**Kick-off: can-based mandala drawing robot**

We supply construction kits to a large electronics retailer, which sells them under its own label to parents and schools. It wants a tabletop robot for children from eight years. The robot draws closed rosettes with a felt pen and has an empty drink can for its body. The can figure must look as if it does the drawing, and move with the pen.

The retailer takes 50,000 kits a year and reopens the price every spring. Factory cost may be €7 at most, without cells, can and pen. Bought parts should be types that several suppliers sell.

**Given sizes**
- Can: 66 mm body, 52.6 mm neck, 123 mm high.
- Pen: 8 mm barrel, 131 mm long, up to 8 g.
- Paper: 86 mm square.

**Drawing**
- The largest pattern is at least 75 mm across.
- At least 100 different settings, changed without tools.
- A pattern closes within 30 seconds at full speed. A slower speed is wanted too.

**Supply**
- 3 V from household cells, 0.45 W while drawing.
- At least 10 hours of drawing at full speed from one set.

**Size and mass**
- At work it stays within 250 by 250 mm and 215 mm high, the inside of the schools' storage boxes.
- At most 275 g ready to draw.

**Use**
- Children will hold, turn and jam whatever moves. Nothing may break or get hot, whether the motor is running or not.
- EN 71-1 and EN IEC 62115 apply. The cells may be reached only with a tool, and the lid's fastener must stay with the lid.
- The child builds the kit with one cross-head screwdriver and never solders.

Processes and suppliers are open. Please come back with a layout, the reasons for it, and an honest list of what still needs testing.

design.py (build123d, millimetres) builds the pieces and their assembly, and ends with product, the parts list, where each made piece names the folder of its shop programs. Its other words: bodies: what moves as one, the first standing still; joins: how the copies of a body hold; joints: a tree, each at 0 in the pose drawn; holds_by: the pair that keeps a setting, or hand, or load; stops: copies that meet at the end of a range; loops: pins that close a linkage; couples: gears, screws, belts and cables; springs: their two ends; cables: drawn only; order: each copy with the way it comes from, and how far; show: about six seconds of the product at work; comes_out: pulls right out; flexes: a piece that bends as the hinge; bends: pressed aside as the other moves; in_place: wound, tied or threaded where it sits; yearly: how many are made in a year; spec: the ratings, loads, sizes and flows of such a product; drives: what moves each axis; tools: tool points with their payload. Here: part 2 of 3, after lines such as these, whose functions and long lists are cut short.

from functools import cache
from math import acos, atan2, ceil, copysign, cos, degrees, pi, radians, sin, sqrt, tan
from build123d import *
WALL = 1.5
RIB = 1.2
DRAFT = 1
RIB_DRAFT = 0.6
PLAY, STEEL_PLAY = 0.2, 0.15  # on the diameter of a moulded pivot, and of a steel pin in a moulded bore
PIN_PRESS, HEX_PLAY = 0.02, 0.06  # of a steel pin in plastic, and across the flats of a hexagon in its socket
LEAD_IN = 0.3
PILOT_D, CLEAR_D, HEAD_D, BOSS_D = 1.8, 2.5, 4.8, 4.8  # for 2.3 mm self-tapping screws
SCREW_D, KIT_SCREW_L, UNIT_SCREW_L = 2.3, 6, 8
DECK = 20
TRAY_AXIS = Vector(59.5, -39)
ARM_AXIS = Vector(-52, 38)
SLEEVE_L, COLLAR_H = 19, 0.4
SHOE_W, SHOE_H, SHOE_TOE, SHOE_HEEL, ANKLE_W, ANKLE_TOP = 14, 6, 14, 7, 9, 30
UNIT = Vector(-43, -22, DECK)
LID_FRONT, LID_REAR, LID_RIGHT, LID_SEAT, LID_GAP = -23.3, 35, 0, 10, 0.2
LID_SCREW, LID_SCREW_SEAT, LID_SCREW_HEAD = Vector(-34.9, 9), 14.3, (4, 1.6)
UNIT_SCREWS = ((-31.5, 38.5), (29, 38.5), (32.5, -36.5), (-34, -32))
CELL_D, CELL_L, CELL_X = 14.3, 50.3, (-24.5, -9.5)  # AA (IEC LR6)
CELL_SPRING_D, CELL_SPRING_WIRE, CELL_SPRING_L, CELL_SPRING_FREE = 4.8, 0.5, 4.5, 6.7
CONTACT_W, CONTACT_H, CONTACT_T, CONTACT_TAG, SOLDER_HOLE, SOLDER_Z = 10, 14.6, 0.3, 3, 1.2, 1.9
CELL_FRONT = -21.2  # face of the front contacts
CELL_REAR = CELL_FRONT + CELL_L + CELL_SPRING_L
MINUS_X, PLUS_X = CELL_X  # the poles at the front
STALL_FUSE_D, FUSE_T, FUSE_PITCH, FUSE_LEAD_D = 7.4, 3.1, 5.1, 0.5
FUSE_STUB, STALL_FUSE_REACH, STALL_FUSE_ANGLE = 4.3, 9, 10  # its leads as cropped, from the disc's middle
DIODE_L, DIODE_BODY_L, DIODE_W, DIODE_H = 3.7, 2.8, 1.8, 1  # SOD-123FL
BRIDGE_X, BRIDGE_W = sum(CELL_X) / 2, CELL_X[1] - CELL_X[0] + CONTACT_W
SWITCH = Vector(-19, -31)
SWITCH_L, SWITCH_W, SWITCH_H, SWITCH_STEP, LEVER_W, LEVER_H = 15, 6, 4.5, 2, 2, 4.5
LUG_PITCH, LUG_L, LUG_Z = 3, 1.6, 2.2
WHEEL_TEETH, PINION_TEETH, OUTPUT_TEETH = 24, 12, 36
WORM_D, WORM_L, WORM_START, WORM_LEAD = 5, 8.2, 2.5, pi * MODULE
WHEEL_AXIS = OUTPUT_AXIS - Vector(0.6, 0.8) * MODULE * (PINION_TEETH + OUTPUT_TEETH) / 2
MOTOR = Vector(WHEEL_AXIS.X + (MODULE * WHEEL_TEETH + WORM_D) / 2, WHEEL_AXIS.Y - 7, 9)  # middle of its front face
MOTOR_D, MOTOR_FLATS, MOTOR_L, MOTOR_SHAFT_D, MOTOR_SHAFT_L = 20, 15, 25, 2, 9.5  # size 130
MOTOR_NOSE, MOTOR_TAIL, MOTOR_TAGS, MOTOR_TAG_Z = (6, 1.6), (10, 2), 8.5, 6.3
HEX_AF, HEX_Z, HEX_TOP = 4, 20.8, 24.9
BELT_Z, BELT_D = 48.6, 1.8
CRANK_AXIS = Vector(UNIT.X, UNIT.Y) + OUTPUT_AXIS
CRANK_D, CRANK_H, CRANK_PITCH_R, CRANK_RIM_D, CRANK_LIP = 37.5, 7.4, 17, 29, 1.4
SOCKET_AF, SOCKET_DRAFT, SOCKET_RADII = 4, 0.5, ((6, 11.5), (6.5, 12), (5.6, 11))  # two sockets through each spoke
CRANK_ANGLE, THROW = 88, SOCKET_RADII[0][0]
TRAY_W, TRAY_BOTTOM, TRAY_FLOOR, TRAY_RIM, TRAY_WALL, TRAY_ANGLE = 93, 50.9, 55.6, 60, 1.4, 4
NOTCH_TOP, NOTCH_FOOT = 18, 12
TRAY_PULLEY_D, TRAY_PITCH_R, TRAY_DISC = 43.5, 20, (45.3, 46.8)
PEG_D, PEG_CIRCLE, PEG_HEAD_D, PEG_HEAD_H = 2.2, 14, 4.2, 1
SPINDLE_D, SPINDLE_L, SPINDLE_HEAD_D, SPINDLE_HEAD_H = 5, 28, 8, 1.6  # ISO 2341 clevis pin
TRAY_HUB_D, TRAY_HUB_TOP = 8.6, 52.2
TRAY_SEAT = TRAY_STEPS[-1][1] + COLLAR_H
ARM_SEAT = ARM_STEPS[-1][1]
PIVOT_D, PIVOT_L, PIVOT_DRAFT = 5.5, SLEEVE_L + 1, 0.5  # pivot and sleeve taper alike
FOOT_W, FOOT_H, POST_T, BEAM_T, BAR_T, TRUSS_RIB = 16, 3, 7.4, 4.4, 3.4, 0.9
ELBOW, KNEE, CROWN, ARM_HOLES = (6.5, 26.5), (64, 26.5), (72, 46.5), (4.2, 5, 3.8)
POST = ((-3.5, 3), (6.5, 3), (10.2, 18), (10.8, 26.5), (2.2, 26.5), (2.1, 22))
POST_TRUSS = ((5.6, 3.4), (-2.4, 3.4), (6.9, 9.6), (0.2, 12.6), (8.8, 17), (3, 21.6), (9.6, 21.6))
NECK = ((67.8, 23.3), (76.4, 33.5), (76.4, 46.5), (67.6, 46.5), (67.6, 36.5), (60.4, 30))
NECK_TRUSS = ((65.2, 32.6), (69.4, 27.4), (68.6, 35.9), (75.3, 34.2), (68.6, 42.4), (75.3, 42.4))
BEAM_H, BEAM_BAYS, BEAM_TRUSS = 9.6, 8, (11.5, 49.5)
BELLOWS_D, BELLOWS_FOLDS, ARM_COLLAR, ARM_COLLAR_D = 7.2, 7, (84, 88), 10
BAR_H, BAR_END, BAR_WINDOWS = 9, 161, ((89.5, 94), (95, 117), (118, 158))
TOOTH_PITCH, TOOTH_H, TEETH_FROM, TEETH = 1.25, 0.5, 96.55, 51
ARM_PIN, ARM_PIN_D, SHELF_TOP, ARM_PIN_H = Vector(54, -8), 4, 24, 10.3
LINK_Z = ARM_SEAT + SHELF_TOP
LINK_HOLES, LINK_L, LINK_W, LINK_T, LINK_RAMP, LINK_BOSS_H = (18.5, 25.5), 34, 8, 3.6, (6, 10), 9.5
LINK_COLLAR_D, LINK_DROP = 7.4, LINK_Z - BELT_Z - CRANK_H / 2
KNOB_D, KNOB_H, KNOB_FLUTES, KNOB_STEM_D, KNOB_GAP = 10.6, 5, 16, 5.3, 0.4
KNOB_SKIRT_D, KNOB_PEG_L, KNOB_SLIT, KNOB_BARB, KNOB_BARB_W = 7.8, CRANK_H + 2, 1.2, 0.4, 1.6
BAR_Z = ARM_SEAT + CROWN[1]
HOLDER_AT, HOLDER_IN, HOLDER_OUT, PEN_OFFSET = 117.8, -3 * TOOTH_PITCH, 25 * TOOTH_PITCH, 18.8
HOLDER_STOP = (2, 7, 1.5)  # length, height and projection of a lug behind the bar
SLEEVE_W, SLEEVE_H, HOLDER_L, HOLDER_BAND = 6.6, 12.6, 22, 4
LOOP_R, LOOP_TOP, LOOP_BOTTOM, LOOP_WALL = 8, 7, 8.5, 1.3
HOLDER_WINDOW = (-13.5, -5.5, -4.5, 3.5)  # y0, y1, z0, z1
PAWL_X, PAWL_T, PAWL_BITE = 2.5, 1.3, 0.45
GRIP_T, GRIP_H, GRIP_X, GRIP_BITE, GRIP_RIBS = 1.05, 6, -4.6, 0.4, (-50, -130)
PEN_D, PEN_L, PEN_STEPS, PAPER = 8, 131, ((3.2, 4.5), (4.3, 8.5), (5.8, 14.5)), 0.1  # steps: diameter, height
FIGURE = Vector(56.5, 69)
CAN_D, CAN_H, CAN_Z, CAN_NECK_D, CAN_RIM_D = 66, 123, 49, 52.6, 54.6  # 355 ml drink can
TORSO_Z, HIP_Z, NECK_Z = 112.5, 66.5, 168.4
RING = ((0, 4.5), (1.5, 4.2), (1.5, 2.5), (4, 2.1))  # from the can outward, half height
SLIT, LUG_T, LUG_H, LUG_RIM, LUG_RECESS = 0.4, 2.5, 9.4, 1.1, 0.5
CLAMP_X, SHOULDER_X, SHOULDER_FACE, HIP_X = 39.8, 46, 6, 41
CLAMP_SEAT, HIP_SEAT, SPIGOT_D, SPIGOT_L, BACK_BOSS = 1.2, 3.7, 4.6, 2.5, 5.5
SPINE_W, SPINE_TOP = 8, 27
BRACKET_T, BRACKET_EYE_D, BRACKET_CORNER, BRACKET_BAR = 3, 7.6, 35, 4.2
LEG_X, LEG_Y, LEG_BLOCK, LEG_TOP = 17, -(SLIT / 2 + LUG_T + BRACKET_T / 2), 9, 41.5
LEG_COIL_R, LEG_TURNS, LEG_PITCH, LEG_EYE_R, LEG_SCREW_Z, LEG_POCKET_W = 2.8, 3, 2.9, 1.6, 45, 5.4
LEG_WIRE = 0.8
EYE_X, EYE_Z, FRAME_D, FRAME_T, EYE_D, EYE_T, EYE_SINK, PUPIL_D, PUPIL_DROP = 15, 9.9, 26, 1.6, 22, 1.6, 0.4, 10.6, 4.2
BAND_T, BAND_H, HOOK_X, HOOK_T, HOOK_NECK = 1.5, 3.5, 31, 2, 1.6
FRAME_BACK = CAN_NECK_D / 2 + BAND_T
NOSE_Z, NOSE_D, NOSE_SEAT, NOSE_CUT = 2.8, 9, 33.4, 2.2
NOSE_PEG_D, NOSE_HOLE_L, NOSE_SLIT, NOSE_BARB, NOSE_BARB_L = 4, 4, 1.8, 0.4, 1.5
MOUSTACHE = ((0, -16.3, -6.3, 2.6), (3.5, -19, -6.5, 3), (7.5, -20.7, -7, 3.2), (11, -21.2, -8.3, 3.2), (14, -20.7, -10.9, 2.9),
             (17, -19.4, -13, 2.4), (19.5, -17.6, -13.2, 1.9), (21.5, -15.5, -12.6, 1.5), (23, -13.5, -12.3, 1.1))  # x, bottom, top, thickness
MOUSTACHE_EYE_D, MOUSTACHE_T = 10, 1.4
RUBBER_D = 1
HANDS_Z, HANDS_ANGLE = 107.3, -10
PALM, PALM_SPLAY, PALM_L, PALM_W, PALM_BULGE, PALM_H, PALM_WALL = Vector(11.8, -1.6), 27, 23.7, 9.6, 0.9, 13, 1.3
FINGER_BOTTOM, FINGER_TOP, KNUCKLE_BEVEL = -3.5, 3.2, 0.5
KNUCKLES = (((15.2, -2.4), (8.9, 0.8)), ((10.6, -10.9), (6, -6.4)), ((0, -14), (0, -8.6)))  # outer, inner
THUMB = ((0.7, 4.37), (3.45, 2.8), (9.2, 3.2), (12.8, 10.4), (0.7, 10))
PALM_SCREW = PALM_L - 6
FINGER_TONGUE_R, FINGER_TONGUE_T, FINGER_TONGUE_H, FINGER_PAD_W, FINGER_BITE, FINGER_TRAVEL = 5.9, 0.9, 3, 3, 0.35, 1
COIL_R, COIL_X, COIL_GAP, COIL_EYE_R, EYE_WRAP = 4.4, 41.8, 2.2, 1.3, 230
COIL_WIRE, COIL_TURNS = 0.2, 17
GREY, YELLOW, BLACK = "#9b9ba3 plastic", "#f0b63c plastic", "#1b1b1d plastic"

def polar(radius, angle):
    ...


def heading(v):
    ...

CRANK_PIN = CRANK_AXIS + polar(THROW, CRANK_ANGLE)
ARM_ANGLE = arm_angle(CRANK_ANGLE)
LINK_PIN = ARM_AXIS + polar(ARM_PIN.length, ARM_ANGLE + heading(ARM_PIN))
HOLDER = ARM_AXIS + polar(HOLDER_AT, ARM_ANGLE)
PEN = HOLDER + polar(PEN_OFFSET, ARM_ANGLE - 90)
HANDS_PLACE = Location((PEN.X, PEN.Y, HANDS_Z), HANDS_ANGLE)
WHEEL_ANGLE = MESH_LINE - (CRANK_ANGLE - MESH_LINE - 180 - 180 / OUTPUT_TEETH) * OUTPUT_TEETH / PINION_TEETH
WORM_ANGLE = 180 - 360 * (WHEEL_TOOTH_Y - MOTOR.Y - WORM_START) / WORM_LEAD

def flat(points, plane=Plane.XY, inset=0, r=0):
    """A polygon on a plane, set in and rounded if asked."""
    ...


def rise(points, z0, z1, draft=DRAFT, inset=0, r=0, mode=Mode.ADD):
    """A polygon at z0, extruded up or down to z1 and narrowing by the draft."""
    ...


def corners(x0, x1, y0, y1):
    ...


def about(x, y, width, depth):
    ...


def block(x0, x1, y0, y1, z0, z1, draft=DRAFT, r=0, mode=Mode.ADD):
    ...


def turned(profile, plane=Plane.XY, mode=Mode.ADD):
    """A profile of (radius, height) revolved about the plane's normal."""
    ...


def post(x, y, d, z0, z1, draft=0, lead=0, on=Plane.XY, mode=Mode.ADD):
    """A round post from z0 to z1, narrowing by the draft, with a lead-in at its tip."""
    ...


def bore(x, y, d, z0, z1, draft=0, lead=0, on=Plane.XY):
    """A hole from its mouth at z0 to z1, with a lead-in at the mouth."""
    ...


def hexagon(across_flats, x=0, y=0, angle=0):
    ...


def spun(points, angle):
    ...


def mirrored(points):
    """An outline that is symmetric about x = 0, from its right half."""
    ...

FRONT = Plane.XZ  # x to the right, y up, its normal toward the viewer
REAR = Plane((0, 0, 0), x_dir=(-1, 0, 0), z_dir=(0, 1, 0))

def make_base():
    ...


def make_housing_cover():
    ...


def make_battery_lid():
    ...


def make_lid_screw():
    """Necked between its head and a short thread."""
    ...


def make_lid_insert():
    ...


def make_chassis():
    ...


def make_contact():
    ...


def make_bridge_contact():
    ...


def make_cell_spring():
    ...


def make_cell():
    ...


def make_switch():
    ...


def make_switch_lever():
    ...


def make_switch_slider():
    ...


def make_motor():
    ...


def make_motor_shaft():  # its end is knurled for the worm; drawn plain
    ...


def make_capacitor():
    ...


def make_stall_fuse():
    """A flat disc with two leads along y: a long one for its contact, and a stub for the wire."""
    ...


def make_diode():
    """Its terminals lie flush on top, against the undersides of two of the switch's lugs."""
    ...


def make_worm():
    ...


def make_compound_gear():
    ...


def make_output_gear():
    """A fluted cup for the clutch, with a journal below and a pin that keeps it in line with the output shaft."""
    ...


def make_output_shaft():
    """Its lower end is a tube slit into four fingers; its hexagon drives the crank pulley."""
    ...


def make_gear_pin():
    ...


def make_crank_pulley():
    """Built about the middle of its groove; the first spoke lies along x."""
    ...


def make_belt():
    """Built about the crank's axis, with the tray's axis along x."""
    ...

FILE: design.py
def tray_body(stud):
    """Built about the middle of its floor; its pegs stand out of the pulley by the stud's length."""
    bottom, rim, under, inside = TRAY_BOTTOM - TRAY_FLOOR, TRAY_RIM - TRAY_FLOOR, -TRAY_WALL, TRAY_W - 2 * TRAY_WALL
    with BuildPart() as tray:
        block(*about(0, 0, TRAY_W, TRAY_W), bottom, rim, RIB_DRAFT, r=0.8)
        block(*about(0, 0, inside, inside), rim, 0, RIB_DRAFT, mode=Mode.SUBTRACT)
        block(*about(0, 0, inside, inside), bottom, under, mode=Mode.SUBTRACT)
        for plane in (Plane.XZ, Plane.YZ):
            with BuildSketch(plane) as notch:
                Polygon(*mirrored([(NOTCH_FOOT / 2, 0), (NOTCH_TOP / 2 - 1, rim), (NOTCH_TOP, rim), (NOTCH_TOP, rim + 2)]), align=None)
                fillet(notch.vertices().filter_by(lambda v: abs(abs(v.X) - NOTCH_TOP / 2 + 1) < 0.01), 3.5)
            extrude(amount=TRAY_W, both=True, mode=Mode.SUBTRACT)
        # Ring that keeps the belt on the pulley, and ribs to the rim
        edge = BELT_Z + BELT_D / 2 + 0.4 - TRAY_FLOOR
        turned([(TRAY_PITCH_R - 0.6, under), (TRAY_PITCH_R - 0.5, edge), (TRAY_PITCH_R + 0.6, edge), (TRAY_PITCH_R + 0.7, under)])
        for k in range(4):
            rise(spun(corners(TRAY_PITCH_R, inside / sqrt(2) + 0.3, -0.45, 0.45), 45 + 90 * k), under, under - 2.5, 0)
            peg = polar(PEG_CIRCLE, 90 * k)
            post(peg.X, peg.Y, PEG_D + 1.2, under, TRAY_DISC[1] - TRAY_FLOOR, RIB_DRAFT)
            post(peg.X, peg.Y, PEG_D, TRAY_DISC[1] - TRAY_FLOOR, TRAY_DISC[0] - stud - TRAY_FLOOR, lead=LEAD_IN)
    return tray.part


def make_tray():
    """With its four pegs heat-staked under the pulley."""
    with BuildPart() as tray:
        add(tray_body(PEG_HEAD_H / 2))
        for k in range(4):
            post(*tuple(polar(PEG_CIRCLE, 90 * k))[:2], PEG_HEAD_D, TRAY_DISC[0] - TRAY_FLOOR, TRAY_DISC[0] - PEG_HEAD_H - TRAY_FLOOR, lead=LEAD_IN)
    return tray.part


def tray_pulley_body():
    """Built about the middle of the belt's seat."""
    low, high = (z - BELT_Z for z in TRAY_DISC)
    seat, r, hub = TRAY_PITCH_R - BELT_D / 2, TRAY_PULLEY_D / 2, TRAY_HUB_TOP - BELT_Z
    with BuildPart() as pulley:
        turned([(0, low), (r - 0.4, low), (r, low + 0.4), (r, low + 1.2), (seat, -BELT_D / 2), (seat, 2), (seat - RIB, 2), (seat - RIB - 0.1, high), (0, high)])
        post(0, 0, TRAY_HUB_D, low, TRAY_SEAT - BELT_Z)
        post(0, 0, TRAY_HUB_D, high, hub, DRAFT)
        # Ribs from hub to rim, and holes for the tray's pegs
        for k in range(4):
            rise(spun(corners(0, seat - RIB / 2, -RIB / 2, RIB / 2), 45 + 90 * k), high, hub - 0.5, RIB_DRAFT)
            bore(*tuple(polar(PEG_CIRCLE, 90 * k))[:2], PEG_D + PLAY, high, low)
    return pulley.part


def make_tray_pulley():
    """Moulded round the spindle, under its head."""
    with BuildPart() as pulley:
        add(tray_pulley_body())
        bore(0, 0, SPINDLE_D, TRAY_HUB_TOP - BELT_Z, TRAY_SEAT - BELT_Z)
    return pulley.part


def make_tray_spindle():
    with BuildPart() as spindle:
        post(0, 0, SPINDLE_D, 0, -SPINDLE_L, lead=0.6)
        post(0, 0, SPINDLE_HEAD_D, 0, SPINDLE_HEAD_H, lead=0.5)
    return spindle.part


# ---- Arm, link and knob
def truss(points, thickness, depth):
    """Triangular pockets in both faces; the points go to and fro between the two chords."""
    for y in (-1, 1):
        for triangle in zip(points, points[1:], points[2:]):
            extrude(flat(triangle, FRONT.offset(y * thickness / 2), inset=TRUSS_RIB / 2, r=0.3), amount=-y * depth, mode=Mode.SUBTRACT)


def make_arm():
    axis_z, beam_z = CROWN[1], ELBOW[1] - 0.3
    with BuildPart() as arm:
        # Pivot and foot
        post(0, 0, PIVOT_D, 0, -PIVOT_L, PIVOT_DRAFT, lead=0.6)
        for y in (-1, 1):
            extrude(flat(corners(-1, 1, 2.5 - PIVOT_L, -4), FRONT.offset(y * PIVOT_D / 2), r=0.8), amount=-y * 2, mode=Mode.SUBTRACT)  # cored
        post(0, 0, PIVOT_D + 3, 0, COLLAR_H + 0.3)
        with BuildPart() as foot:
            block(*about(0, 0, FOOT_W, FOOT_W), 0, 5, 0, r=5.5)
            extrude(flat(corners(-FOOT_W, FOOT_W, COLLAR_H, COLLAR_H + FOOT_H), FRONT, r=0.5), amount=FOOT_W / 2 + 1, both=True, taper=DRAFT, mode=Mode.INTERSECT)
        # Beam, post and neck
        with BuildSketch(FRONT):
            with Locations(((ELBOW[0] + KNEE[0]) / 2 - 1, beam_z)):
                SlotCenterToCenter(KNEE[0] - ELBOW[0] - 2, BEAM_H)
        extrude(amount=BEAM_T / 2, both=True)
        for outline, ends in ((POST, ((ELBOW, 4.3),)), (NECK, ((KNEE, 5), (CROWN, 4.4)))):
            with BuildSketch(FRONT):
                Polygon(*outline, align=None)
                for centre, r in ends:
                    with Locations(centre):
                        Circle(r + 0.05)
            extrude(amount=POST_T / 2, both=True, taper=DRAFT)
        for centre, d in zip((ELBOW, KNEE, CROWN), ARM_HOLES):
            bore(*centre, d, POST_T / 2, 0, DRAFT, on=FRONT)
            bore(*centre, d, -POST_T / 2, 0, DRAFT, on=FRONT)
        step, chord = (BEAM_TRUSS[1] - BEAM_TRUSS[0]) / BEAM_BAYS, BEAM_H / 2 - 0.8
        zigzag = [(BEAM_TRUSS[0] + k * step, beam_z + chord * (-1) ** k) for k in range(BEAM_BAYS + 1)]
        truss([(BEAM_TRUSS[0], beam_z - chord), *zigzag, (BEAM_TRUSS[1], beam_z - chord)], BEAM_T, 1.5)
        truss(POST_TRUSS, POST_T, 2.8)
        truss(NECK_TRUSS, POST_T, 2.8)
        # Bellows and collar
        start, r = NECK[2][0], BELLOWS_D / 2
        fold = (ARM_COLLAR[0] - start) / BELLOWS_FOLDS
        folds = [(r - 0.5 * (k % 2 == 0), start + k * fold / 2) for k in range(2 * BELLOWS_FOLDS + 1)]
        collar = [(ARM_COLLAR_D / 2 - 0.6, ARM_COLLAR[0]), (ARM_COLLAR_D / 2, ARM_COLLAR[0] + 0.6), (ARM_COLLAR_D / 2, ARM_COLLAR[1] - 0.6), (ARM_COLLAR_D / 2 - 0.6, ARM_COLLAR[1])]
        turned([(0, start - 1.5), (r - 0.5, start - 1.5), *folds, *collar, (0, ARM_COLLAR[1])], Plane.YZ.shift_origin((0, 0, axis_z)))
        extrude(flat(corners(start + 0.5, ARM_COLLAR[1] - 1.3, axis_z - 1.5, axis_z + 1.5), FRONT.offset(-ARM_COLLAR_D / 2), r=1), amount=ARM_COLLAR_D / 2 + 1.2, taper=DRAFT, mode=Mode.SUBTRACT)  # cored from behind
        # Toothed bar
        rack = [(ARM_COLLAR[1], BAR_H / 2), *((TEETH_FROM + k * TOOTH_PITCH / 2, BAR_H / 2 - TOOTH_H * (k % 2 == 0) * (0 < k < 2 * TEETH)) for k in range(1, 2 * TEETH)), (BAR_END - 0.6, BAR_H / 2), (BAR_END, BAR_H / 2 - 0.6)]
        extrude(flat([*((x, axis_z + z) for x, z in rack), *((x, axis_z - z) for x, z in rack[::-1])], FRONT), amount=BAR_T / 2, both=True)
        for y in (-1, 1):
            for x0, x1 in BAR_WINDOWS:
                extrude(flat(corners(x0, x1, axis_z - 2.5, axis_z + 2.5), FRONT.offset(y * BAR_T / 2), r=2.2 if x1 > 150 else 0.6), amount=-y * 0.7, mode=Mode.SUBTRACT)
        # Stop behind the bar: further in, the holder would carry the pen into the tray's rim
        stop, (length, height, projection) = HOLDER_AT + HOLDER_IN - HOLDER_L / 2, HOLDER_STOP
        block(stop - length, stop, BAR_T / 2 - 0.8, BAR_T / 2 + projection, axis_z - height / 2, axis_z + height / 2, 0)
        # Shelf and pin for the link
        sole = beam_z - BEAM_H / 2 + 0.1
        with BuildPart():
            with BuildSketch(Plane.XY.offset(sole)):
                Polygon(*((ARM_PIN.X + u, v) for u, v in mirrored([(3.9, ARM_PIN.Y - 0.8), (5.3, 0)])), align=None)
                with Locations(ARM_PIN):
                    Circle(4)
            extrude(amount=SHELF_TOP - sole)
            extrude(flat([(0, sole), (0, SHELF_TOP), (-13, SHELF_TOP), (-13, sole + 0.4)], Plane.YZ), amount=BAR_END, mode=Mode.INTERSECT)
        post(ARM_PIN.X, ARM_PIN.Y, ARM_PIN_D + 0.1, SHELF_TOP, SHELF_TOP + ARM_PIN_H, 0.5, lead=0.6)
        rise([(ARM_PIN.X + u, v) for u, v in mirrored([(2.8, -BEAM_T / 2 - 0.8), (3.6, -1)])], SHELF_TOP, beam_z + BEAM_H / 2 - 0.3, 2)
    return arm.part


def make_link():
    """Built about the arm's pin; it reaches the crank along x."""
    knee, foot = LINK_RAMP
    with BuildPart() as link:
        with BuildSketch():
            with Locations((LINK_L / 2 - LINK_W / 4, 0)):
                RectangleRounded(LINK_L + LINK_W / 2, LINK_W, LINK_W / 2 - 0.2)
        extrude(amount=LINK_T + 1, both=True, taper=DRAFT)
        side_view = (-LINK_W, 0), (knee, 0), (foot, -LINK_T), (LINK_L + 1, -LINK_T), (LINK_L + 1, 0), (foot + 1, 0), (knee + 1, LINK_T), (-LINK_W, LINK_T)
        extrude(flat(side_view, FRONT), amount=LINK_W, both=True, mode=Mode.INTERSECT)
        post(0, 0, LINK_W - 0.4, LINK_T, LINK_BOSS_H, DRAFT, lead=0.5)
        bore(0, 0, ARM_PIN_D + 0.1 + PLAY, 0, LINK_BOSS_H, 0.5, lead=LEAD_IN)
        block(*LINK_HOLES, -1.8, 1.8, -LINK_T, 0.1 - LINK_DROP)
        for x in LINK_HOLES:
            post(x, 0, LINK_COLLAR_D, -LINK_T, 0.1 - LINK_DROP, DRAFT)
        bore(LINK_HOLES[0], 0, KNOB_STEM_D + PLAY, 0, 0.1 - LINK_DROP, 0.5, lead=LEAD_IN)
        # The outer hole cores the link; a floor keeps the knob out, as the pen would reach the tray's rim from there
        bore(LINK_HOLES[1], 0, KNOB_STEM_D + PLAY, 0, 0.1 + RIB - LINK_DROP, 0.5, lead=LEAD_IN)
    return link.part


def make_knob():
    """The crank pin: the link turns on its stem, and its hexagon peg plugs into one of the crank pulley's sockets."""
    catch, tip = -LINK_DROP - CRANK_H, -LINK_DROP - KNOB_PEG_L
    edge = SOCKET_AF / 2 - CRANK_H * tan(radians(SOCKET_DRAFT))
    with BuildPart() as knob:
        post(0, 0, KNOB_D, KNOB_GAP, KNOB_H, DRAFT, lead=0.4)
        for k in range(KNOB_FLUTES):
            bore(*tuple(polar(KNOB_D / 2 + 0.3, 360 * (k + 0.5) / KNOB_FLUTES))[:2], 1.4, KNOB_H, KNOB_GAP, DRAFT)
        bore(0, 0, KNOB_SKIRT_D, KNOB_GAP, KNOB_H - WALL, DRAFT)
        post(0, 0, KNOB_STEM_D + 0.05, KNOB_H - WALL, -LINK_DROP, 0.5)
        # The peg is slit; two barbs spring out under the pulley, and their ramps let go at a pull of about 13 N
        rise(hexagon(SOCKET_AF - HEX_PLAY, angle=30), -LINK_DROP, tip, SOCKET_DRAFT)
        chamfer(knob.edges().group_by(Axis.Z)[0], 0.5)
        barbs = mirrored([(edge - 0.2, catch + 0.2), (edge + KNOB_BARB, catch - KNOB_BARB), (edge + KNOB_BARB, catch - 0.6), (edge - 0.6, tip)])
        extrude(flat(barbs, Plane.YZ), amount=KNOB_BARB_W / 2, both=True)
        for low, high in ((tip, -LINK_DROP), (RIB - LINK_DROP, -RIB)):
            block(*about(0, 0, KNOB_D, KNOB_SLIT), low, high, 0, mode=Mode.SUBTRACT)
    return knob.part


# ---- Pen holder and pen
def holder_way(way, mode):
    """The bar's way from the pawl's tooth to one end of the holder, and the window on that side."""
    extrude(flat(corners(*about(0, 0, BAR_T + PLAY, BAR_H + PLAY)), Plane.YZ.offset(PAWL_X)), amount=way * (HOLDER_L / 2 + 1) - PAWL_X, taper=-0.5, mode=mode)
    extrude(flat(corners(*HOLDER_WINDOW), Plane.YZ.offset(way * (LOOP_R - LOOP_WALL - 0.3))), amount=way * (HOLDER_L / 2 + 1.3 - LOOP_R + LOOP_WALL), mode=mode)


def make_pen_holder():
    y, roof, inner = -PEN_OFFSET, BAR_H / 2 + 0.1, HOLDER_L / 2 - HOLDER_BAND
    with BuildPart() as holder:
        # Loop round the pen
        for way, height in ((1, LOOP_TOP), (-1, LOOP_BOTTOM)):
            for r, mode in ((LOOP_R, Mode.ADD), (LOOP_R - LOOP_WALL, Mode.SUBTRACT)):
                with BuildSketch():
                    with Locations((0, y / 2)):
                        SlotCenterToCenter(PEN_OFFSET, 2 * r, rotation=90)
                extrude(amount=way * height, taper=RIB_DRAFT if mode == Mode.ADD else -RIB_DRAFT, mode=mode)
        block(-HOLDER_L, HOLDER_L, -SLEEVE_W / 2 + 0.5, HOLDER_L, -LOOP_BOTTOM - 1, LOOP_TOP + 1, 0, mode=Mode.SUBTRACT)
        # Sleeve on the bar, open on top between its two bands
        block(*about(0, 0, HOLDER_L, SLEEVE_W), 0, -SLEEVE_H / 2, RIB_DRAFT, r=0.5)
        block(*about(0, 0, HOLDER_L, SLEEVE_W), 0, LOOP_TOP + 0.5, RIB_DRAFT, r=0.5)
        block(*about(0, 0, 2 * inner - 0.8, SLEEVE_W + 2), LOOP_TOP + 0.5, 3, RIB_DRAFT, mode=Mode.SUBTRACT)
        # Pawl that clicks along the teeth
        pawl = (-inner, roof - 0.3), (PAWL_X + 2, roof - 0.3), (PAWL_X + 2, LOOP_TOP + 0.5), (PAWL_X + 0.6, LOOP_TOP + 0.5), (PAWL_X, roof + PAWL_T), (-inner, roof + PAWL_T)
        extrude(flat(pawl, FRONT), amount=BAR_T / 2 - 0.1, both=True)
        for way in (-1, 1):
            holder_way(way, Mode.SUBTRACT)
        extrude(flat([(PAWL_X - 0.75, roof + 0.1), (PAWL_X, BAR_H / 2 - PAWL_BITE), (PAWL_X + 0.75, roof + 0.1)], FRONT), amount=BAR_T / 2 - 0.1, both=True)
        # Two ribs ahead of the pen, and the spring tongue that presses it against them
        for angle in GRIP_RIBS:
            rib = [Vector(0, y) + p for p in spun(corners(PEN_D / 2 - 0.02, LOOP_R - LOOP_WALL + 0.4, -0.6, 0.6), angle)]
            rise(rib, 0, LOOP_TOP - 1, 0.5)
            rise(rib, 0, 1 - LOOP_BOTTOM, 0.5)
        face = y + PEN_D / 2 - GRIP_BITE
        tongue = (GRIP_X, 0.5 - SLEEVE_W / 2), (GRIP_X, face), (2.5, face), (2.5, face + GRIP_T), (GRIP_X + GRIP_T, face + GRIP_T), (GRIP_X + GRIP_T, 0.5 - SLEEVE_W / 2)
        rise(tongue, -GRIP_H / 2, GRIP_H / 2, 0)
    return holder.part


def make_pen():
    (nib, a), (neck, b), (cone, c) = PEN_STEPS
    with BuildPart() as pen:
        turned([(0, 0), (0.8, 0), (nib / 2, 0.8), (nib / 2, a), (neck / 2, a), (neck / 2, b), (cone / 2 - 0.3, b + 0.5), (cone / 2, b + 1), (cone / 2, c + 3), (PEN_D / 2, c + 4.5), (PEN_D / 2, PEN_L - 0.3), (PEN_D / 2 - 0.3, PEN_L), (0, PEN_L)])
    return pen.part


# ---- Hands and arm springs
def palm_plane(side):
    """At the front of one palm; y runs back along the wrist."""
    return Plane((side * PALM.X, PALM.Y), x_dir=polar(1, -side * PALM_SPLAY))


def palm_outline(plane, inset=0):
    w, length = PALM_W / 2 - inset, PALM_L - inset
    with BuildSketch(plane) as outline:
        with BuildLine():
            Line((-w, inset), (w, inset))
            ThreePointArc((w, inset), (w + PALM_BULGE, PALM_L / 2), (w, length))
            Line((w, length), (-w, length))
            ThreePointArc((-w, length), (-w - PALM_BULGE, PALM_L / 2), (-w, inset))
        make_face()
        fillet(outline.vertices(), 0.7)
    return outline.sketch


def finger_joints(side):
    """The outlines of one hand's two finger joints and its thumb."""
    joints = [(a[0], b[0], b[1], a[1]) for a, b in zip(KNUCKLES, KNUCKLES[1:])]
    return [[(side * x, y) for x, y in outline] for outline in (*joints, THUMB)]


def hands_hollows(mode):
    for side in (-1, 1):
        extrude(palm_outline(palm_plane(side).offset(-PALM_H / 2), PALM_WALL), amount=PALM_H - PALM_WALL, taper=DRAFT, mode=mode)
        for outline in finger_joints(side):
            rise(outline, FINGER_BOTTOM, FINGER_TOP - WALL, inset=1.4, mode=mode)


def make_hands():
    eye = -COIL_R + COIL_WIRE / 2
    with BuildPart() as hands:
        for side in (-1, 1):
            with BuildPart() as palm:
                outline = palm_outline(palm_plane(side).offset(FINGER_BOTTOM))
                extrude(outline, amount=PALM_H / 2 - FINGER_BOTTOM, taper=DRAFT)
                fillet(palm.edges().group_by(Axis.Z)[-1], 0.45)
                extrude(outline, amount=-PALM_H / 2 - FINGER_BOTTOM)
            for outline in finger_joints(side):
                bevel = FINGER_TOP - KNUCKLE_BEVEL
                rise(outline, FINGER_BOTTOM, bevel, inset=-0.1)
                rise(outline, bevel, FINGER_TOP, 45, inset=0.1)
        hands_hollows(Mode.SUBTRACT)
        # A spring tongue curves from the left thumb round the pen and presses it against both thumbs; a stop on the fingers limits its travel
        top, back = FINGER_BOTTOM + FINGER_TONGUE_H, FINGER_TONGUE_R + FINGER_TONGUE_T / 2
        with BuildSketch(Plane.XY.offset(FINGER_BOTTOM)):
            Circle(back)
            Circle(back - FINGER_TONGUE_T, mode=Mode.SUBTRACT)
            Polygon(*corners(-PEN_D, 0, -PEN_D, THUMB[2][1] + 0.3), align=None, mode=Mode.INTERSECT)
            Polygon(*corners(-FINGER_PAD_W / 2, FINGER_PAD_W / 2, -back, FINGER_BITE - PEN_D / 2), align=None)
        extrude(amount=FINGER_TONGUE_H)
        block(-FINGER_PAD_W / 2, FINGER_PAD_W / 2, KNUCKLES[-1][1][1] - 0.5, -back - FINGER_TRAVEL, FINGER_BOTTOM, top, 0)
        # Seam between the fingertips
        y = KNUCKLES[-1][0][1]
        rise(mirrored([(0, y + 0.7), (1.2, y - 0.5)]), FINGER_TOP, FINGER_BOTTOM, 0.5, mode=Mode.SUBTRACT)
        # A boss for the spring's eye, and a notch for its wire
        for side in (-1, 1):
            plane = palm_plane(side)
            post(0, PALM_SCREW, BOSS_D, PALM_H / 2 - PALM_WALL, eye, RIB_DRAFT, on=plane)
            bore(0, PALM_SCREW, PILOT_D + 0.05, eye, eye + KIT_SCREW_L + 0.2, 0.5, on=plane)
            extrude(flat(corners(*about(0, PALM_L - 0.8, 5, 3)), plane.offset(-PALM_H / 2)), amount=PALM_H / 2 + FINGER_BOTTOM, mode=Mode.SUBTRACT)
    return hands.part


def shoulder(side):
    """The middle of an arm spring's eye under the shoulder screw."""
    return Vector(FIGURE.X + side * SHOULDER_X, FIGURE.Y - SHOULDER_FACE - COIL_WIRE / 2, TORSO_Z)


def wrist(side):
    """At the eye under the screw in the palm; y runs back along the wrist."""
    return Plane(HANDS_PLACE * palm_plane(side).location * Pos(0, PALM_SCREW, -COIL_R))


def biarc(p, s, q, t):
    """Where two arcs meet that lead from p along s to q along t."""
    chord, both, spread = q - p, s + t, 2 * (1 - s.dot(t))
    reach = (sqrt(chord.dot(both) ** 2 + spread * chord.dot(chord)) - chord.dot(both)) / spread
    return (p + q + (s - t) * reach) / 2


def flow(edge, point, way):
    """Two tangent arcs that lead on from an edge to a point, where they run along the way."""
    for end in (biarc(edge @ 1, edge % 1, point, way), point):
        edge = TangentArc(edge @ 1, end, tangent=edge % 1)
    return edge


def on_coil(coil, share):
    """At a share of a coil's length; x points outward and y along the wire. A coil is its plane, radius, pitch and turns."""
    plane, radius, pitch, turns = coil
    return Plane(plane.location * Location((0, 0, pitch * turns * share), 360 * turns * share) * Pos(radius, 0))

def wind(edge, coil):
    """The coil's turns, on from an edge."""
    _, radius, pitch, turns = coil
    steps = ceil(3 * turns)
    for k in range(1, steps + 1):
        on = on_coil(coil, k / steps)
        edge = flow(edge, on.origin, (on.y_dir + on.z_dir * pitch / (2 * pi * radius) * (k < steps)).normalized())
    return edge


def wire_form(path, d):
    with BuildPart() as spring:
        with BuildSketch(Plane(path @ 0, z_dir=path % 0)):
            Circle(d / 2)
        sweep(path=path)
    return spring.part


def arm_coil(side):
    """A straight coil from beside the shoulder screw, where its origin lies, to the back of the palm."""
    start = Vector(side * (COIL_X - SHOULDER_X), -COIL_GAP)
    span = wrist(side).from_local_coords((0, PALM_L - PALM_SCREW + COIL_GAP, COIL_R)) - shoulder(side) - start
    up, turns = span.cross(Vector(0, 0, 1)).cross(span), COIL_TURNS + side / 4 + 1 / 4
    return Plane(start, x_dir=up * side, z_dir=span), COIL_R, span.length / turns, turns


def arm_spring_path(side):
    """The wire from its eye at the shoulder, through the coil, to its eye in the palm; from the shoulder screw."""
    coil, palm = arm_coil(side), Plane(Pos(-shoulder(side)) * wrist(side).location)
    first, inside = on_coil(coil, 0), palm.from_local_coords((COIL_EYE_R, PALM_L - PALM_SCREW - 0.6))
    with BuildLine() as path:
        edge = ThreePointArc(*(FRONT.from_local_coords(polar(side * COIL_EYE_R, 10 - a)) for a in (EYE_WRAP, EYE_WRAP / 2, 0)))
        edge = Line(edge @ 1, edge @ 1 + edge % 1 * 2)
        edge = wind(flow(edge, first.origin, first.y_dir), coil)
        flow(edge, inside, -palm.y_dir)
        Line(inside, palm.from_local_coords((COIL_EYE_R, 0)))
        ThreePointArc(*(palm.from_local_coords(polar(COIL_EYE_R, -a)) for a in (0, EYE_WRAP / 2, EYE_WRAP)))
    return path.wire()


# Both arms are the same plain, open coil, which stretches and bows as the pen moves; each is coiled straight to its fitted length
def make_right_arm_spring():
    return wire_form(arm_spring_path(1), COIL_WIRE)


def make_left_arm_spring():
    return wire_form(arm_spring_path(-1), COIL_WIRE)


# ---- Figure
def make_can():  # its wall is 0.1; drawn 0.4
    r, neck, rim = CAN_D / 2, CAN_NECK_D / 2, CAN_RIM_D / 2
    outside = [(0, 10), (10, 9), (18, 6), (22, 3), (23, 0), (25, 0), (26.5, 2.2), (31.5, 3.6), (r, 6), (r, 112.8), (r - 1, 114.2), (neck, 117.4), (neck, 121.3), (rim, 121.5), (rim, CAN_H - 0.3), (rim - 0.4, CAN_H),
               (neck - 0.5, CAN_H), (neck - 1.3, 117.2), (neck - 2.6, 117.2), (neck - 3.4, 119), (0, 119)]
    inside = [(0, 10.4), (10.1, 9.4), (18.2, 6.4), (22.3, 3.3), (23.3, 0.4), (24.8, 0.4), (26.3, 2.6), (31.2, 4), (r - 0.4, 6.1), (r - 0.4, 112.7), (r - 1.3, 113.9), (neck - 0.2, 116.8), (neck - 2.9, 116.8), (neck - 3.7, 118.6), (0, 118.6)]
    with BuildPart() as can:
        turned(outside)
        turned(inside, mode=Mode.SUBTRACT)
        with BuildSketch(Plane.XY.offset(119)):
            with Locations((0, -12)):
                Ellipse(11, 7)
        extrude(amount=-1, mode=Mode.SUBTRACT)
        block(-6.5, 6.5, -4, 19, 119, 120, 0, r=5)
        block(-4, 4, 9, 16.5, 120, 119, 0, r=3, mode=Mode.SUBTRACT)
    return can.part


def half_ring(z, side):
    """Half a band round the can, in front of the slit (side -1) or behind it (side 1)."""
    with BuildPart() as ring:
        turned([*((CAN_D / 2 + u, z + v) for u, v in RING), *((CAN_D / 2 + u, z - v) for u, v in RING[::-1])])
        split(bisect_by=Plane((0, side * SLIT / 2, 0), z_dir=(0, side, 0)))
    add(ring.part)


def lugs(z, reach, plane):
    """A rimmed lug on each side of a half ring, rounded about the screw at its reach."""
    root = CAN_D / 2 + RING[-1][0] + 0.2
    for side in (-1, 1):
        with BuildSketch(plane.offset(SLIT / 2)) as lug:
            with Locations((side * reach, z)):
                Circle(LUG_H / 2)
            with Locations((side * (reach + CAN_D / 2 + 1) / 2, z)):
                Rectangle(reach - CAN_D / 2 - 1, LUG_H)
        extrude(lug.sketch, amount=LUG_T, taper=3)
        with BuildSketch(plane.offset(SLIT / 2 + LUG_T)) as recess:
            with Locations((side * reach, z)):
                Circle(LUG_H / 2 - LUG_RIM)
            with Locations((side * (reach + root) / 2, z)):
                Rectangle(reach - root, LUG_H - 2 * LUG_RIM)
        extrude(recess.sketch, amount=-LUG_RECESS, mode=Mode.SUBTRACT)


def make_torso():
    with BuildPart() as torso:
        half_ring(0, -1)
        lugs(0, SHOULDER_X + 0.5, FRONT)
        for side in (-1, 1):
            post(side * SHOULDER_X, 0, 6.4, SLIT / 2 + LUG_T - LUG_RECESS, SHOULDER_FACE, 2, lead=LEAD_IN, on=FRONT)
            bore(side * SHOULDER_X, 0, PILOT_D, SHOULDER_FACE, SLIT / 2, on=FRONT)
            bore(side * CLAMP_X, 0, HEAD_D, SLIT / 2 + LUG_T, CLAMP_SEAT, on=FRONT)
            bore(side * CLAMP_X, 0, CLEAR_D, CLAMP_SEAT, SLIT / 2, on=FRONT)
    return torso.part


def make_hip():
    with BuildPart() as hip:
        half_ring(0, -1)
        lugs(0, HIP_X, FRONT)
        for side in (-1, 1):
            bore(side * HIP_X, 0, SPIGOT_D + PLAY, SLIT / 2, SLIT / 2 + LUG_T, lead=LEAD_IN, on=FRONT)
    return hip.part


def make_back():
    """Built about the middle of its upper ring."""
    hip, r = HIP_Z - TORSO_Z, CAN_D / 2
    with BuildPart() as back:
        for z, reach, screw in ((0, SHOULDER_X + 0.5, CLAMP_X), (hip, HIP_X, HIP_X)):
            half_ring(z, 1)
            lugs(z, reach, REAR)
            for side in (-1, 1):
                post(side * screw, z, BOSS_D + 0.4, SLIT / 2 + LUG_T - LUG_RECESS, BACK_BOSS, DRAFT, on=REAR)
                mouth = SLIT / 2 - (SPIGOT_L if z else 0)
                if z:
                    post(side * screw, z, SPIGOT_D, SLIT / 2, mouth, lead=LEAD_IN, on=REAR)
                bore(side * screw, z, PILOT_D + 0.05, mouth, BACK_BOSS, 0.5, on=REAR)
        # Spine with its rib and top boss
        for width, depth in ((SPINE_W, 2), (2, 4.5)):
            with BuildSketch(REAR.offset(r)):
                with Locations((0, (SPINE_TOP + hip) / 2)):
                    SlotCenterToCenter(SPINE_TOP - hip, width, rotation=90)
            extrude(amount=depth, taper=2)
        post(0, SPINE_TOP, SPINE_W - 0.6, r + 1, r + 8, DRAFT, on=REAR)
        bore(0, SPINE_TOP, 3.6, r + 8, r + WALL, DRAFT, on=REAR)
    return back.part


def make_leg_bracket():
    """Built at the height of the hip's screws."""
    top, sole, face = CAN_Z - HIP_Z, LEG_TOP - HIP_Z, BRACKET_T / 2
    low = top - BRACKET_BAR
    frame = mirrored([(BRACKET_CORNER, low), (HIP_X + 1.2, -1), (HIP_X - 3, -1), (BRACKET_CORNER - 2.8, top)])
    with BuildPart() as bracket:
        extrude(flat(frame, FRONT), amount=face, both=True, taper=2)
        for y in (-1, 1):
            extrude(flat(frame, FRONT.offset(y * face), inset=1.1), amount=-y * 0.7, mode=Mode.SUBTRACT)
        for side in (-1, 1):
            post(side * HIP_X, 0, BRACKET_EYE_D, 0, -face, on=FRONT)
            post(side * HIP_X, 0, BRACKET_EYE_D, 0, face + 2.5, DRAFT, lead=LEAD_IN, on=FRONT)
            bore(side * HIP_X, 0, HEAD_D, face + 2.5, HIP_SEAT + LEG_Y, DRAFT, on=FRONT)
            bore(side * HIP_X, 0, CLEAR_D, face, -face, on=FRONT)
            # Leg block, with a pocket in which a screw clamps the spring's eye
            x, screw, seat = side * LEG_X, LEG_SCREW_Z - HIP_Z, LEG_COIL_R - LEG_WIRE / 2
            extrude(flat(corners(x - LEG_BLOCK / 2, x + LEG_BLOCK / 2, sole, top - 0.2), FRONT), amount=LEG_BLOCK / 2, both=True, taper=RIB_DRAFT)
            pocket = corners(x - LEG_POCKET_W / 2, x + LEG_POCKET_W / 2, sole - 1, screw + LEG_POCKET_W / 2)
            extrude(flat(pocket, FRONT.offset(seat), r=0.8), amount=LEG_BLOCK / 2, mode=Mode.SUBTRACT)
            bore(x, screw, PILOT_D, seat, -LEG_BLOCK / 2, lead=LEAD_IN, on=FRONT)
    return bracket.part


LEG_COIL = Plane((0, 0, LEG_WIRE / 2), x_dir=(0, -1, 0)), LEG_COIL_R, LEG_PITCH, LEG_TURNS


def leg_spring_path():
    """From a flat eye on the shoe, through the coil and up a tang to an upright eye in the leg block."""
    foot, eye = LEG_COIL[0], FRONT.offset(LEG_COIL_R).shift_origin((0, -LEG_COIL_R, LEG_SCREW_Z - ANKLE_TOP))
    with BuildLine() as path:
        edge = ThreePointArc(*(foot.from_local_coords(polar(LEG_EYE_R, 180 - a)) for a in (EYE_WRAP, EYE_WRAP / 2, 0)))
        edge = wind(TangentArc(edge @ 1, on_coil(LEG_COIL, 0).origin, tangent=edge % 1), LEG_COIL)
        edge = TangentArc(edge @ 1, edge @ 1 + Vector(LEG_EYE_R, 0, LEG_EYE_R), tangent=edge % 1)
        Line(edge @ 1, eye.from_local_coords((LEG_EYE_R, 0)))
        ThreePointArc(*(eye.from_local_coords(polar(LEG_EYE_R, a)) for a in (0, EYE_WRAP / 2, EYE_WRAP)))
    return path.wire()


def make_leg_spring():
    return wire_form(leg_spring_path(), LEG_WIRE)


def band_taper(mode):
    """The neck band's height, which narrows toward its ends for draft."""
    tip = BAND_H / 2 - FRAME_BACK * tan(radians(RIB_DRAFT))
    side_view = (-FRAME_BACK, -BAND_H / 2), (0, -tip), (0, tip), (-FRAME_BACK, BAND_H / 2)
    return extrude(flat(side_view, Plane.YZ), amount=HOOK_X + 3, both=True, mode=mode)


def barb_room(mode):
    return post(0, NOSE_Z, NOSE_PEG_D + 2 * NOSE_BARB + 0.5, FRAME_BACK - 3, NOSE_SEAT - NOSE_HOLE_L, 0.5, on=FRONT, mode=mode)


def make_spectacles():
    """Built about the can's neck."""
    face = FRAME_BACK + FRAME_T
    with BuildPart() as frame:
        # Band round the neck, with webs behind the rims, a bridge, and a hook at each end
        post(0, 0, 2 * FRAME_BACK, -BAND_H, BAND_H)
        block(-EYE_X, EYE_X, -FRAME_BACK, -EYE_X, -BAND_H, BAND_H, 0)
        for side in (-1, 1):
            post(side * EYE_X, EYE_Z, FRAME_D + 2 * FRAME_BACK * tan(radians(DRAFT)), 0, FRAME_BACK, DRAFT, on=FRONT)
            block(*sorted((side * CAN_NECK_D / 2, side * (FRAME_BACK + 1.6))), -HOOK_T, 0, -HOOK_NECK / 2, HOOK_NECK / 2, 0)
            block(*sorted((side * (FRAME_BACK + 1.6), side * HOOK_X)), -HOOK_T, 0, -BAND_H, BAND_H, 0)
        band_taper(Mode.INTERSECT)
        bore(0, 0, CAN_NECK_D, BAND_H, -BAND_H)
        extrude(flat(corners(-8, 8, -BAND_H / 2, NOSE_Z + 2.2), FRONT.offset(FRAME_BACK)), amount=FRAME_T - 0.5)
        # Rims with a seat for each eye
        for side in (-1, 1):
            post(side * EYE_X, EYE_Z, FRAME_D, FRAME_BACK, face, lead=0.4, on=FRONT)
            bore(side * EYE_X, EYE_Z, EYE_D + PLAY, face, face - EYE_SINK, on=FRONT)
        # Boss that the nose snaps into
        post(0, NOSE_Z, NOSE_PEG_D + 3.5, FRAME_BACK, NOSE_SEAT, DRAFT, on=FRONT)
        bore(0, NOSE_Z, NOSE_PEG_D + PLAY, NOSE_SEAT, NOSE_SEAT - NOSE_HOLE_L, lead=LEAD_IN, on=FRONT)
        barb_room(Mode.SUBTRACT)
    return frame.part


def make_moustache():
    """Built about the nose's peg, with its flat back on y = 0."""
    with BuildPart() as wing:
        for x, bottom, top, thickness in MOUSTACHE:
            with BuildSketch(Plane.YZ.offset(x)):
                with BuildLine():
                    Line((0, bottom), (0, top))
                    Spline((0, top), (-thickness, (top + bottom) / 2), (0, bottom), tangents=((-1, -0.1), (1, -0.1)))
                make_face()
        loft()
    with BuildPart() as moustache:
        add(wing.part)
        mirror(wing.part, Plane.YZ)
        post(0, 0, MOUSTACHE_EYE_D, 0, MOUSTACHE_T, lead=LEAD_IN, on=FRONT)
        extrude(flat(mirrored([(4.2, -9), (3, -3)]), FRONT), amount=MOUSTACHE_T - 0.2)
        bore(0, 0, NOSE_PEG_D + 2 * NOSE_BARB + PLAY / 2, MOUSTACHE_T, 0, on=FRONT)
    return moustache.part


def make_nose():
    """A ball on a split peg, which carries the moustache and snaps into the spectacles."""
    r, catch = NOSE_PEG_D / 2, -NOSE_CUT - MOUSTACHE_T - NOSE_HOLE_L - 2 * PLAY
    step, tip = -NOSE_CUT - MOUSTACHE_T - PLAY, catch - NOSE_BARB_L + PLAY
    with BuildPart() as nose:
        Sphere(NOSE_D / 2)
        split(bisect_by=Plane.XY.offset(-NOSE_CUT))
        bore(0, 0.9, 3.4, NOSE_D / 2, -2.4, DRAFT, on=FRONT)  # cored from below
        with BuildPart():
            turned([(0, -NOSE_CUT), (r + NOSE_BARB - PLAY / 4, -NOSE_CUT), (r + NOSE_BARB - PLAY / 4, step), (r, step), (r, catch), (r + NOSE_BARB, catch), (r + NOSE_BARB, catch - 0.3), (r - 0.2, tip), (0, tip)])
            block(*about(0, 0, NOSE_D, 2.6), -NOSE_CUT, tip, 0, mode=Mode.INTERSECT)
        block(*about(0, 0, NOSE_SLIT, NOSE_D), -NOSE_CUT, tip, 0, mode=Mode.SUBTRACT)
    return nose.part


def make_eye():  # its clear blister is left off
    with BuildPart() as eye:
        post(0, 0, EYE_D, 0, EYE_T)
        fillet(eye.edges().group_by(Axis.Z)[-1], EYE_T - EYE_SINK - 0.1)
    return eye.part


def make_pupil():  # loose under the blister; drawn fixed
    with BuildPart() as pupil:
        post(0, -PUPIL_DROP, PUPIL_D, EYE_T, EYE_T + 0.4)
    return pupil.part


def make_rubber_band():
    """Hooked over both ends of the spectacles and stretched round the back of the neck."""
    r, hook, z = (CAN_NECK_D + RUBBER_D) / 2, FRAME_BACK + 0.8, (HOOK_NECK + RUBBER_D) / 2
    leave = degrees(acos(r / hook))
    with BuildPart() as band:
        with BuildLine() as path:
            for side in (-1, 1):
                ThreePointArc(*(polar(r, a) + Vector(0, 0, side * z) for a in (leave, 90, 180 - leave)))
                touch = polar(r, 90 - side * (90 - leave))
                way = (Vector(side * hook, 0) - touch).normalized()
                turn = Vector(side * hook, 0) + way * (HOOK_T - 0.45)
                for up in (-z, z):
                    Line(touch + Vector(0, 0, up), turn + Vector(0, 0, up))
                ThreePointArc(turn + Vector(0, 0, z), turn + way * z, turn - Vector(0, 0, z))
        with BuildSketch(Plane(path.wire() @ 0, z_dir=path.wire() % 0)):
            Circle(RUBBER_D / 2)
        sweep(path=path.wire())
    return band.part


def make_screw(length):
    with BuildPart() as screw:
        turned([(0, -length), (0.25, -length), (SCREW_D / 2, 1.84 - length), (SCREW_D / 2, 0), (2.2, 0), (2.2, 1.1), (1.45, 1.9), (0, 1.9)])
        for width, depth in ((2.4, 0.6), (0.6, 2.4)):
            block(*about(0, 0, width, depth), 1.9, 0.9, 0, mode=Mode.SUBTRACT)
    return screw.part


def at(point, z=0, angle=0):
    return Location((point.X, point.Y, z), angle)


IN_UNIT = Location(UNIT)
MOTOR_PLACE = IN_UNIT * Location(Plane(MOTOR, x_dir=(-1, 0, 0), z_dir=(0, 1, 0)))
CAPACITOR_AT = Vector(MOTOR.X, MOTOR.Y - MOTOR_L - 2.6, MOTOR.Z + MOTOR_TAG_Z + 0.45)
SOLDER_SEAT = SOLDER_Z - (SOLDER_HOLE - FUSE_LEAD_D) / 2  # the height of a fuse's lead in its contact's hole
STALL_FUSE_PLACE = Location((PLUS_X, CELL_FRONT, SOLDER_SEAT), STALL_FUSE_ANGLE) * Pos(FUSE_PITCH / 2, -STALL_FUSE_REACH)
DIODE_PLACE = at(SWITCH + Vector(LUG_PITCH, (SWITCH_W + DIODE_W) / 2 + 0.1), LUG_Z - 0.2)  # under the lugs for slow and fast
LEGS = [FIGURE + Vector(side * LEG_X, LEG_Y) for side in (-1, 1)]
FACE_PLACE = at(FIGURE, NECK_Z)
EYE_PLACES = [FACE_PLACE * FRONT.location * Pos(side * EYE_X, EYE_Z, FRAME_BACK + FRAME_T - EYE_SINK) for side in (-1, 1)]
NOSE_AT = Vector(FIGURE.X, FIGURE.Y - NOSE_SEAT, NECK_Z + NOSE_Z)

if __name__ == "__main__":
    contact, cell, cell_spring, leg_spring = make_contact(), make_cell(), make_cell_spring(), make_leg_spring()
    eye, pupil = make_eye(), make_pupil()
    kit_screw, unit_screw = make_screw(KIT_SCREW_L), make_screw(UNIT_SCREW_L)
    assembly = Compound(children=[
        Location() * make_base(),  # Base-1
        IN_UNIT * make_chassis(),  # Chassis-1
        IN_UNIT * make_housing_cover(),  # Housing cover-1
        *[IN_UNIT * Location((x, y, -2 * WALL), (180, 0, 0)) * unit_screw for x, y in UNIT_SCREWS],  # Housing screw
        IN_UNIT * make_battery_lid(),  # Battery lid-1
        IN_UNIT * at(LID_SCREW, LID_SEAT) * make_lid_insert(),  # Lid insert-1
        IN_UNIT * at(LID_SCREW, LID_SCREW_SEAT) * make_lid_screw(),  # Lid screw-1
        *[IN_UNIT * Pos(x, CELL_FRONT) * FRONT.location * contact for x in (PLUS_X, MINUS_X)],  # Contact
        IN_UNIT * Pos(BRIDGE_X, CELL_REAR) * REAR.location * make_bridge_contact(),  # Bridge contact-1
        IN_UNIT * Pos(PLUS_X, CELL_REAR, CELL_D / 2) * FRONT.location * cell_spring,  # Cell spring-1
        IN_UNIT * Pos(MINUS_X, CELL_FRONT, CELL_D / 2) * REAR.location * cell_spring,  # Cell spring-2
        IN_UNIT * Pos(PLUS_X, CELL_REAR - CELL_SPRING_L, CELL_D / 2) * FRONT.location * cell,  # Cell-1
        IN_UNIT * Pos(MINUS_X, CELL_FRONT + CELL_SPRING_L, CELL_D / 2) * REAR.location * cell,  # Cell-2
        IN_UNIT * at(SWITCH) * make_switch(),  # Switch-1
        IN_UNIT * at(SWITCH) * make_switch_lever(),  # Switch lever-1
        IN_UNIT * at(SWITCH) * make_switch_slider(),  # Switch slider-1
        MOTOR_PLACE * make_motor(),  # Motor-1
        MOTOR_PLACE * make_motor_shaft(),  # Motor shaft-1
        IN_UNIT * Location(CAPACITOR_AT) * make_capacitor(),  # Capacitor-1
        IN_UNIT * DIODE_PLACE * make_diode(),  # Diode-1
        IN_UNIT * STALL_FUSE_PLACE * make_stall_fuse(),  # Stall fuse-1
        MOTOR_PLACE * Location((0, 0, WORM_START), WORM_ANGLE + 180) * make_worm(),  # Worm-1
        IN_UNIT * at(WHEEL_AXIS, -WALL) * make_gear_pin(),  # Gear pin-1
        IN_UNIT * at(WHEEL_AXIS, 0, WHEEL_ANGLE) * make_compound_gear(),  # Compound gear-1
        at(CRANK_AXIS, DECK, CRANK_ANGLE) * make_output_gear(),  # Output gear-1
        at(CRANK_AXIS, DECK, CRANK_ANGLE) * make_output_shaft(),  # Output shaft-1
        at(CRANK_AXIS, BELT_Z, CRANK_ANGLE) * make_crank_pulley(),  # Crank pulley-1
        at(CRANK_AXIS, DECK + HEX_TOP + RIB, CRANK_ANGLE) * kit_screw,  # Pulley screw-1
        at(CRANK_PIN, LINK_Z, CRANK_ANGLE) * make_knob(),  # Knob-1
        at(LINK_PIN, LINK_Z, heading(CRANK_PIN - LINK_PIN)) * make_link(),  # Link-1
        at(ARM_AXIS, ARM_SEAT, ARM_ANGLE) * make_arm(),  # Arm-1
        at(HOLDER, BAR_Z, ARM_ANGLE) * make_pen_holder(),  # Pen holder-1
        at(PEN, TRAY_FLOOR + PAPER) * make_pen(),  # Pen-1
        at(CRANK_AXIS, BELT_Z, heading(TRAY_AXIS - CRANK_AXIS)) * make_belt(),  # Belt-1
        at(TRAY_AXIS, TRAY_HUB_TOP) * make_tray_spindle(),  # Tray spindle-1
        at(TRAY_AXIS, BELT_Z, TRAY_ANGLE) * make_tray_pulley(),  # Tray pulley-1
        at(TRAY_AXIS, TRAY_FLOOR, TRAY_ANGLE) * make_tray(),  # Tray-1
        *[at(leg, ANKLE_TOP) * leg_spring for leg in LEGS],  # Leg spring
        *[at(leg, ANKLE_TOP + LEG_WIRE) * kit_screw for leg in LEGS],  # Foot screw
        *[at(leg, LEG_SCREW_Z) * FRONT.offset(LEG_COIL_R + LEG_WIRE / 2).location * kit_screw for leg in LEGS],  # Leg screw
        at(FIGURE + Vector(0, LEG_Y), HIP_Z) * make_leg_bracket(),  # Leg bracket-1
        at(FIGURE, CAN_Z) * make_can(),  # Can-1
        at(FIGURE, TORSO_Z) * make_back(),  # Back-1
        at(FIGURE, TORSO_Z) * make_torso(),  # Torso-1
        at(FIGURE, HIP_Z) * make_hip(),  # Hip-1
        *[at(FIGURE + Vector(side * CLAMP_X, -CLAMP_SEAT), TORSO_Z) * FRONT.location * kit_screw for side in (-1, 1)],  # Torso screw
        *[at(FIGURE + Vector(side * HIP_X, -HIP_SEAT), HIP_Z) * FRONT.location * kit_screw for side in (-1, 1)],  # Hip screw
        FACE_PLACE * make_spectacles(),  # Spectacles-1
        FACE_PLACE * make_rubber_band(),  # Rubber band-1
        *[place * eye for place in EYE_PLACES],  # Eye
        *[place * pupil for place in EYE_PLACES],  # Pupil
        Location(NOSE_AT - Vector(0, PLAY / 2, 0)) * make_moustache(),  # Moustache-1
        Location(NOSE_AT - Vector(0, MOUSTACHE_T + PLAY + NOSE_CUT, 0)) * FRONT.location * make_nose(),  # Nose-1
        HANDS_PLACE * make_hands(),  # Hands-1
        Location(shoulder(-1)) * make_left_arm_spring(),  # Left arm spring-1
        Location(shoulder(1)) * make_right_arm_spring(),  # Right arm spring-1
        *[Location(shoulder(side)) * FRONT.location * Pos(0, 0, COIL_WIRE / 2) * kit_screw for side in (-1, 1)],  # Shoulder screw
        *[wrist(side).location * Location((0, 0, -COIL_WIRE / 2), (180, 0, 0)) * kit_screw for side in (-1, 1)],  # Wrist screw
    ])


def xyz(point, z=0):
    return [point.X, point.Y, point.Z + z]


def made(folder, material, finish, **more):
    return {"folder": folder, "material": material, "finish": finish, **more}


def lead(finish, *points):
    """A 26 AWG lead through points of the power unit, each with the way it runs there."""
    return {"d": 1, "finish": finish, "through": [["frame", xyz(UNIT + Vector(p)), list(way)] for p, way in points]}


def both(name):
    return [f"{name}-1", f"{name}-2"]


UP, DOWN, AHEAD, BEHIND, LEFT, RIGHT = [0, 0, 1], [0, 0, -1], [0, -1, 0], [0, 1, 0], [-1, 0, 0], [1, 0, 0]
ALONG_BAR = xyz(polar(1, ARM_ANGLE))
LUGS = [Vector(SWITCH.X + (k - 1.5) * LUG_PITCH, SWITCH.Y + SWITCH_W / 2 + LUG_L, LUG_Z) for k in range(4)]
TAGS = [Vector(MOTOR.X + side * MOTOR_TAGS / 2, MOTOR.Y - MOTOR_L - 3.5, MOTOR.Z + MOTOR_TAG_Z) for side in (-1, 1)]
STALL_FUSE_END = (STALL_FUSE_PLACE * Pos(FUSE_PITCH / 2, FUSE_STUB)).position
KIT_SCREW = {"bought": f"TAPPING {SCREW_D}x{KIT_SCREW_L}"}
MOTOR_NAME = "130-size DC motor 3 V 5200 rpm, 0.15 A, 0.6 A stalled, knurled shaft"
SWITCH_NAME = "slide switch, one pole, three positions with detents, non-shorting, 30 V 1 A"
EYE_NAME = "self-adhesive googly eye 22 mm"
HOUSING_SCREWS = [f"Housing screw-{k + 1}" for k in range(len(UNIT_SCREWS))]
GEAR_RATIO = WHEEL_TEETH * OUTPUT_TEETH / PINION_TEETH
MOTOR_RPM, MOTOR_NM, MOTOR_STALL_NM = 3600, 0.0006, 0.0014  # behind the stall fuse's 2 ohm
HANDS_DOWN = BAR_Z + LOOP_TOP + 0.5 - HANDS_Z + PALM_H / 2
SWAY, NOD = (-3, 9), -0.2  # the figure's range, and how far it nods for a degree of the arm
SHOW_CRANK = range(90, 4 * 360 + 1, 90)

product = {
    "name": "Mandala drawing robot",
    "yearly": 50000,
    "pieces": {
        "Base": made("base", "ABS", GREY),
        "Chassis": made("chassis", "ABS", BLACK),
        "Housing cover": made("housing_cover", "ABS", BLACK),
        "Battery lid": made("battery_lid", "ABS", BLACK),
        "Switch slider": made("switch_slider", "ABS", YELLOW),
        "Contact": made("contact", "brass C260", "nickel", set=True),
        "Bridge contact": made("bridge_contact", "brass C260", "nickel", set=True),
        "Cell spring": made("cell_spring", "spring steel", "nickel"),
        "Worm": made("worm", "acetal (POM)", "white plastic"),
        "Compound gear": made("compound_gear", "PA6", "white plastic"),
        "Output gear": made("output_gear", "acetal (POM)", "white plastic"),
        "Output shaft": made("output_shaft", "acetal (POM)", "white plastic", flexible=True),
        "Crank pulley": made("crank_pulley", "ABS", YELLOW),
        "Knob": made("knob", "ABS", "#333338 plastic"),
        "Link": made("link", "ABS", YELLOW),
        "Arm": made("arm", "ABS", YELLOW),
        "Pen holder": made("pen_holder", "PC", "#333338 plastic", flexible=True),
        "Tray": made("tray", "ABS", BLACK, set=True),
        "Tray pulley": made("tray_pulley", "ABS", YELLOW),
        "Leg spring": made("leg_spring", "stainless spring steel 301", "stainless steel", flexible=True),
        "Leg bracket": made("leg_bracket", "ABS", BLACK),
        "Back": made("back", "ABS", BLACK),
        "Torso": made("torso", "ABS", BLACK),
        "Hip": made("hip", "ABS", BLACK),
        "Spectacles": made("spectacles", "ABS", BLACK),
        "Moustache": made("moustache", "ABS", BLACK),
        "Nose": made("nose", "ABS", BLACK),
        "Hands": made("hands", "ABS", YELLOW, flexible=True),
        "Left arm spring": made("left_arm_spring", "stainless spring steel 301", "stainless steel", flexible=True),
        "Right arm spring": made("right_arm_spring", "stainless spring steel 301", "stainless steel", flexible=True),
        "Motor": {"bought": MOTOR_NAME, "material": "steel", "finish": "zinc steel", "grams": 16},
        "Motor shaft": {"bought": MOTOR_NAME, "material": "steel", "finish": "steel", "grams": 0.9},
        "Capacitor": {"bought": "ceramic disc capacitor 100 nF 50 V", "material": "ceramic", "finish": "#c8802a plastic", "grams": 0.1},
        "Diode": {"bought": "rectifier diode 50 V 1 A, SOD-123FL", "material": "epoxy", "finish": BLACK, "grams": 0.02},
        "Stall fuse": {"bought": "resettable PTC fuse 60 V, 0.2 A hold, 0.4 A trip", "material": "epoxy", "finish": "#d8b030 plastic", "grams": 0.3},
        "Switch": {"bought": SWITCH_NAME, "material": "steel", "finish": "nickel", "grams": 0.8},
        "Switch lever": {"bought": SWITCH_NAME, "material": "PA6", "finish": BLACK, "grams": 0.1},
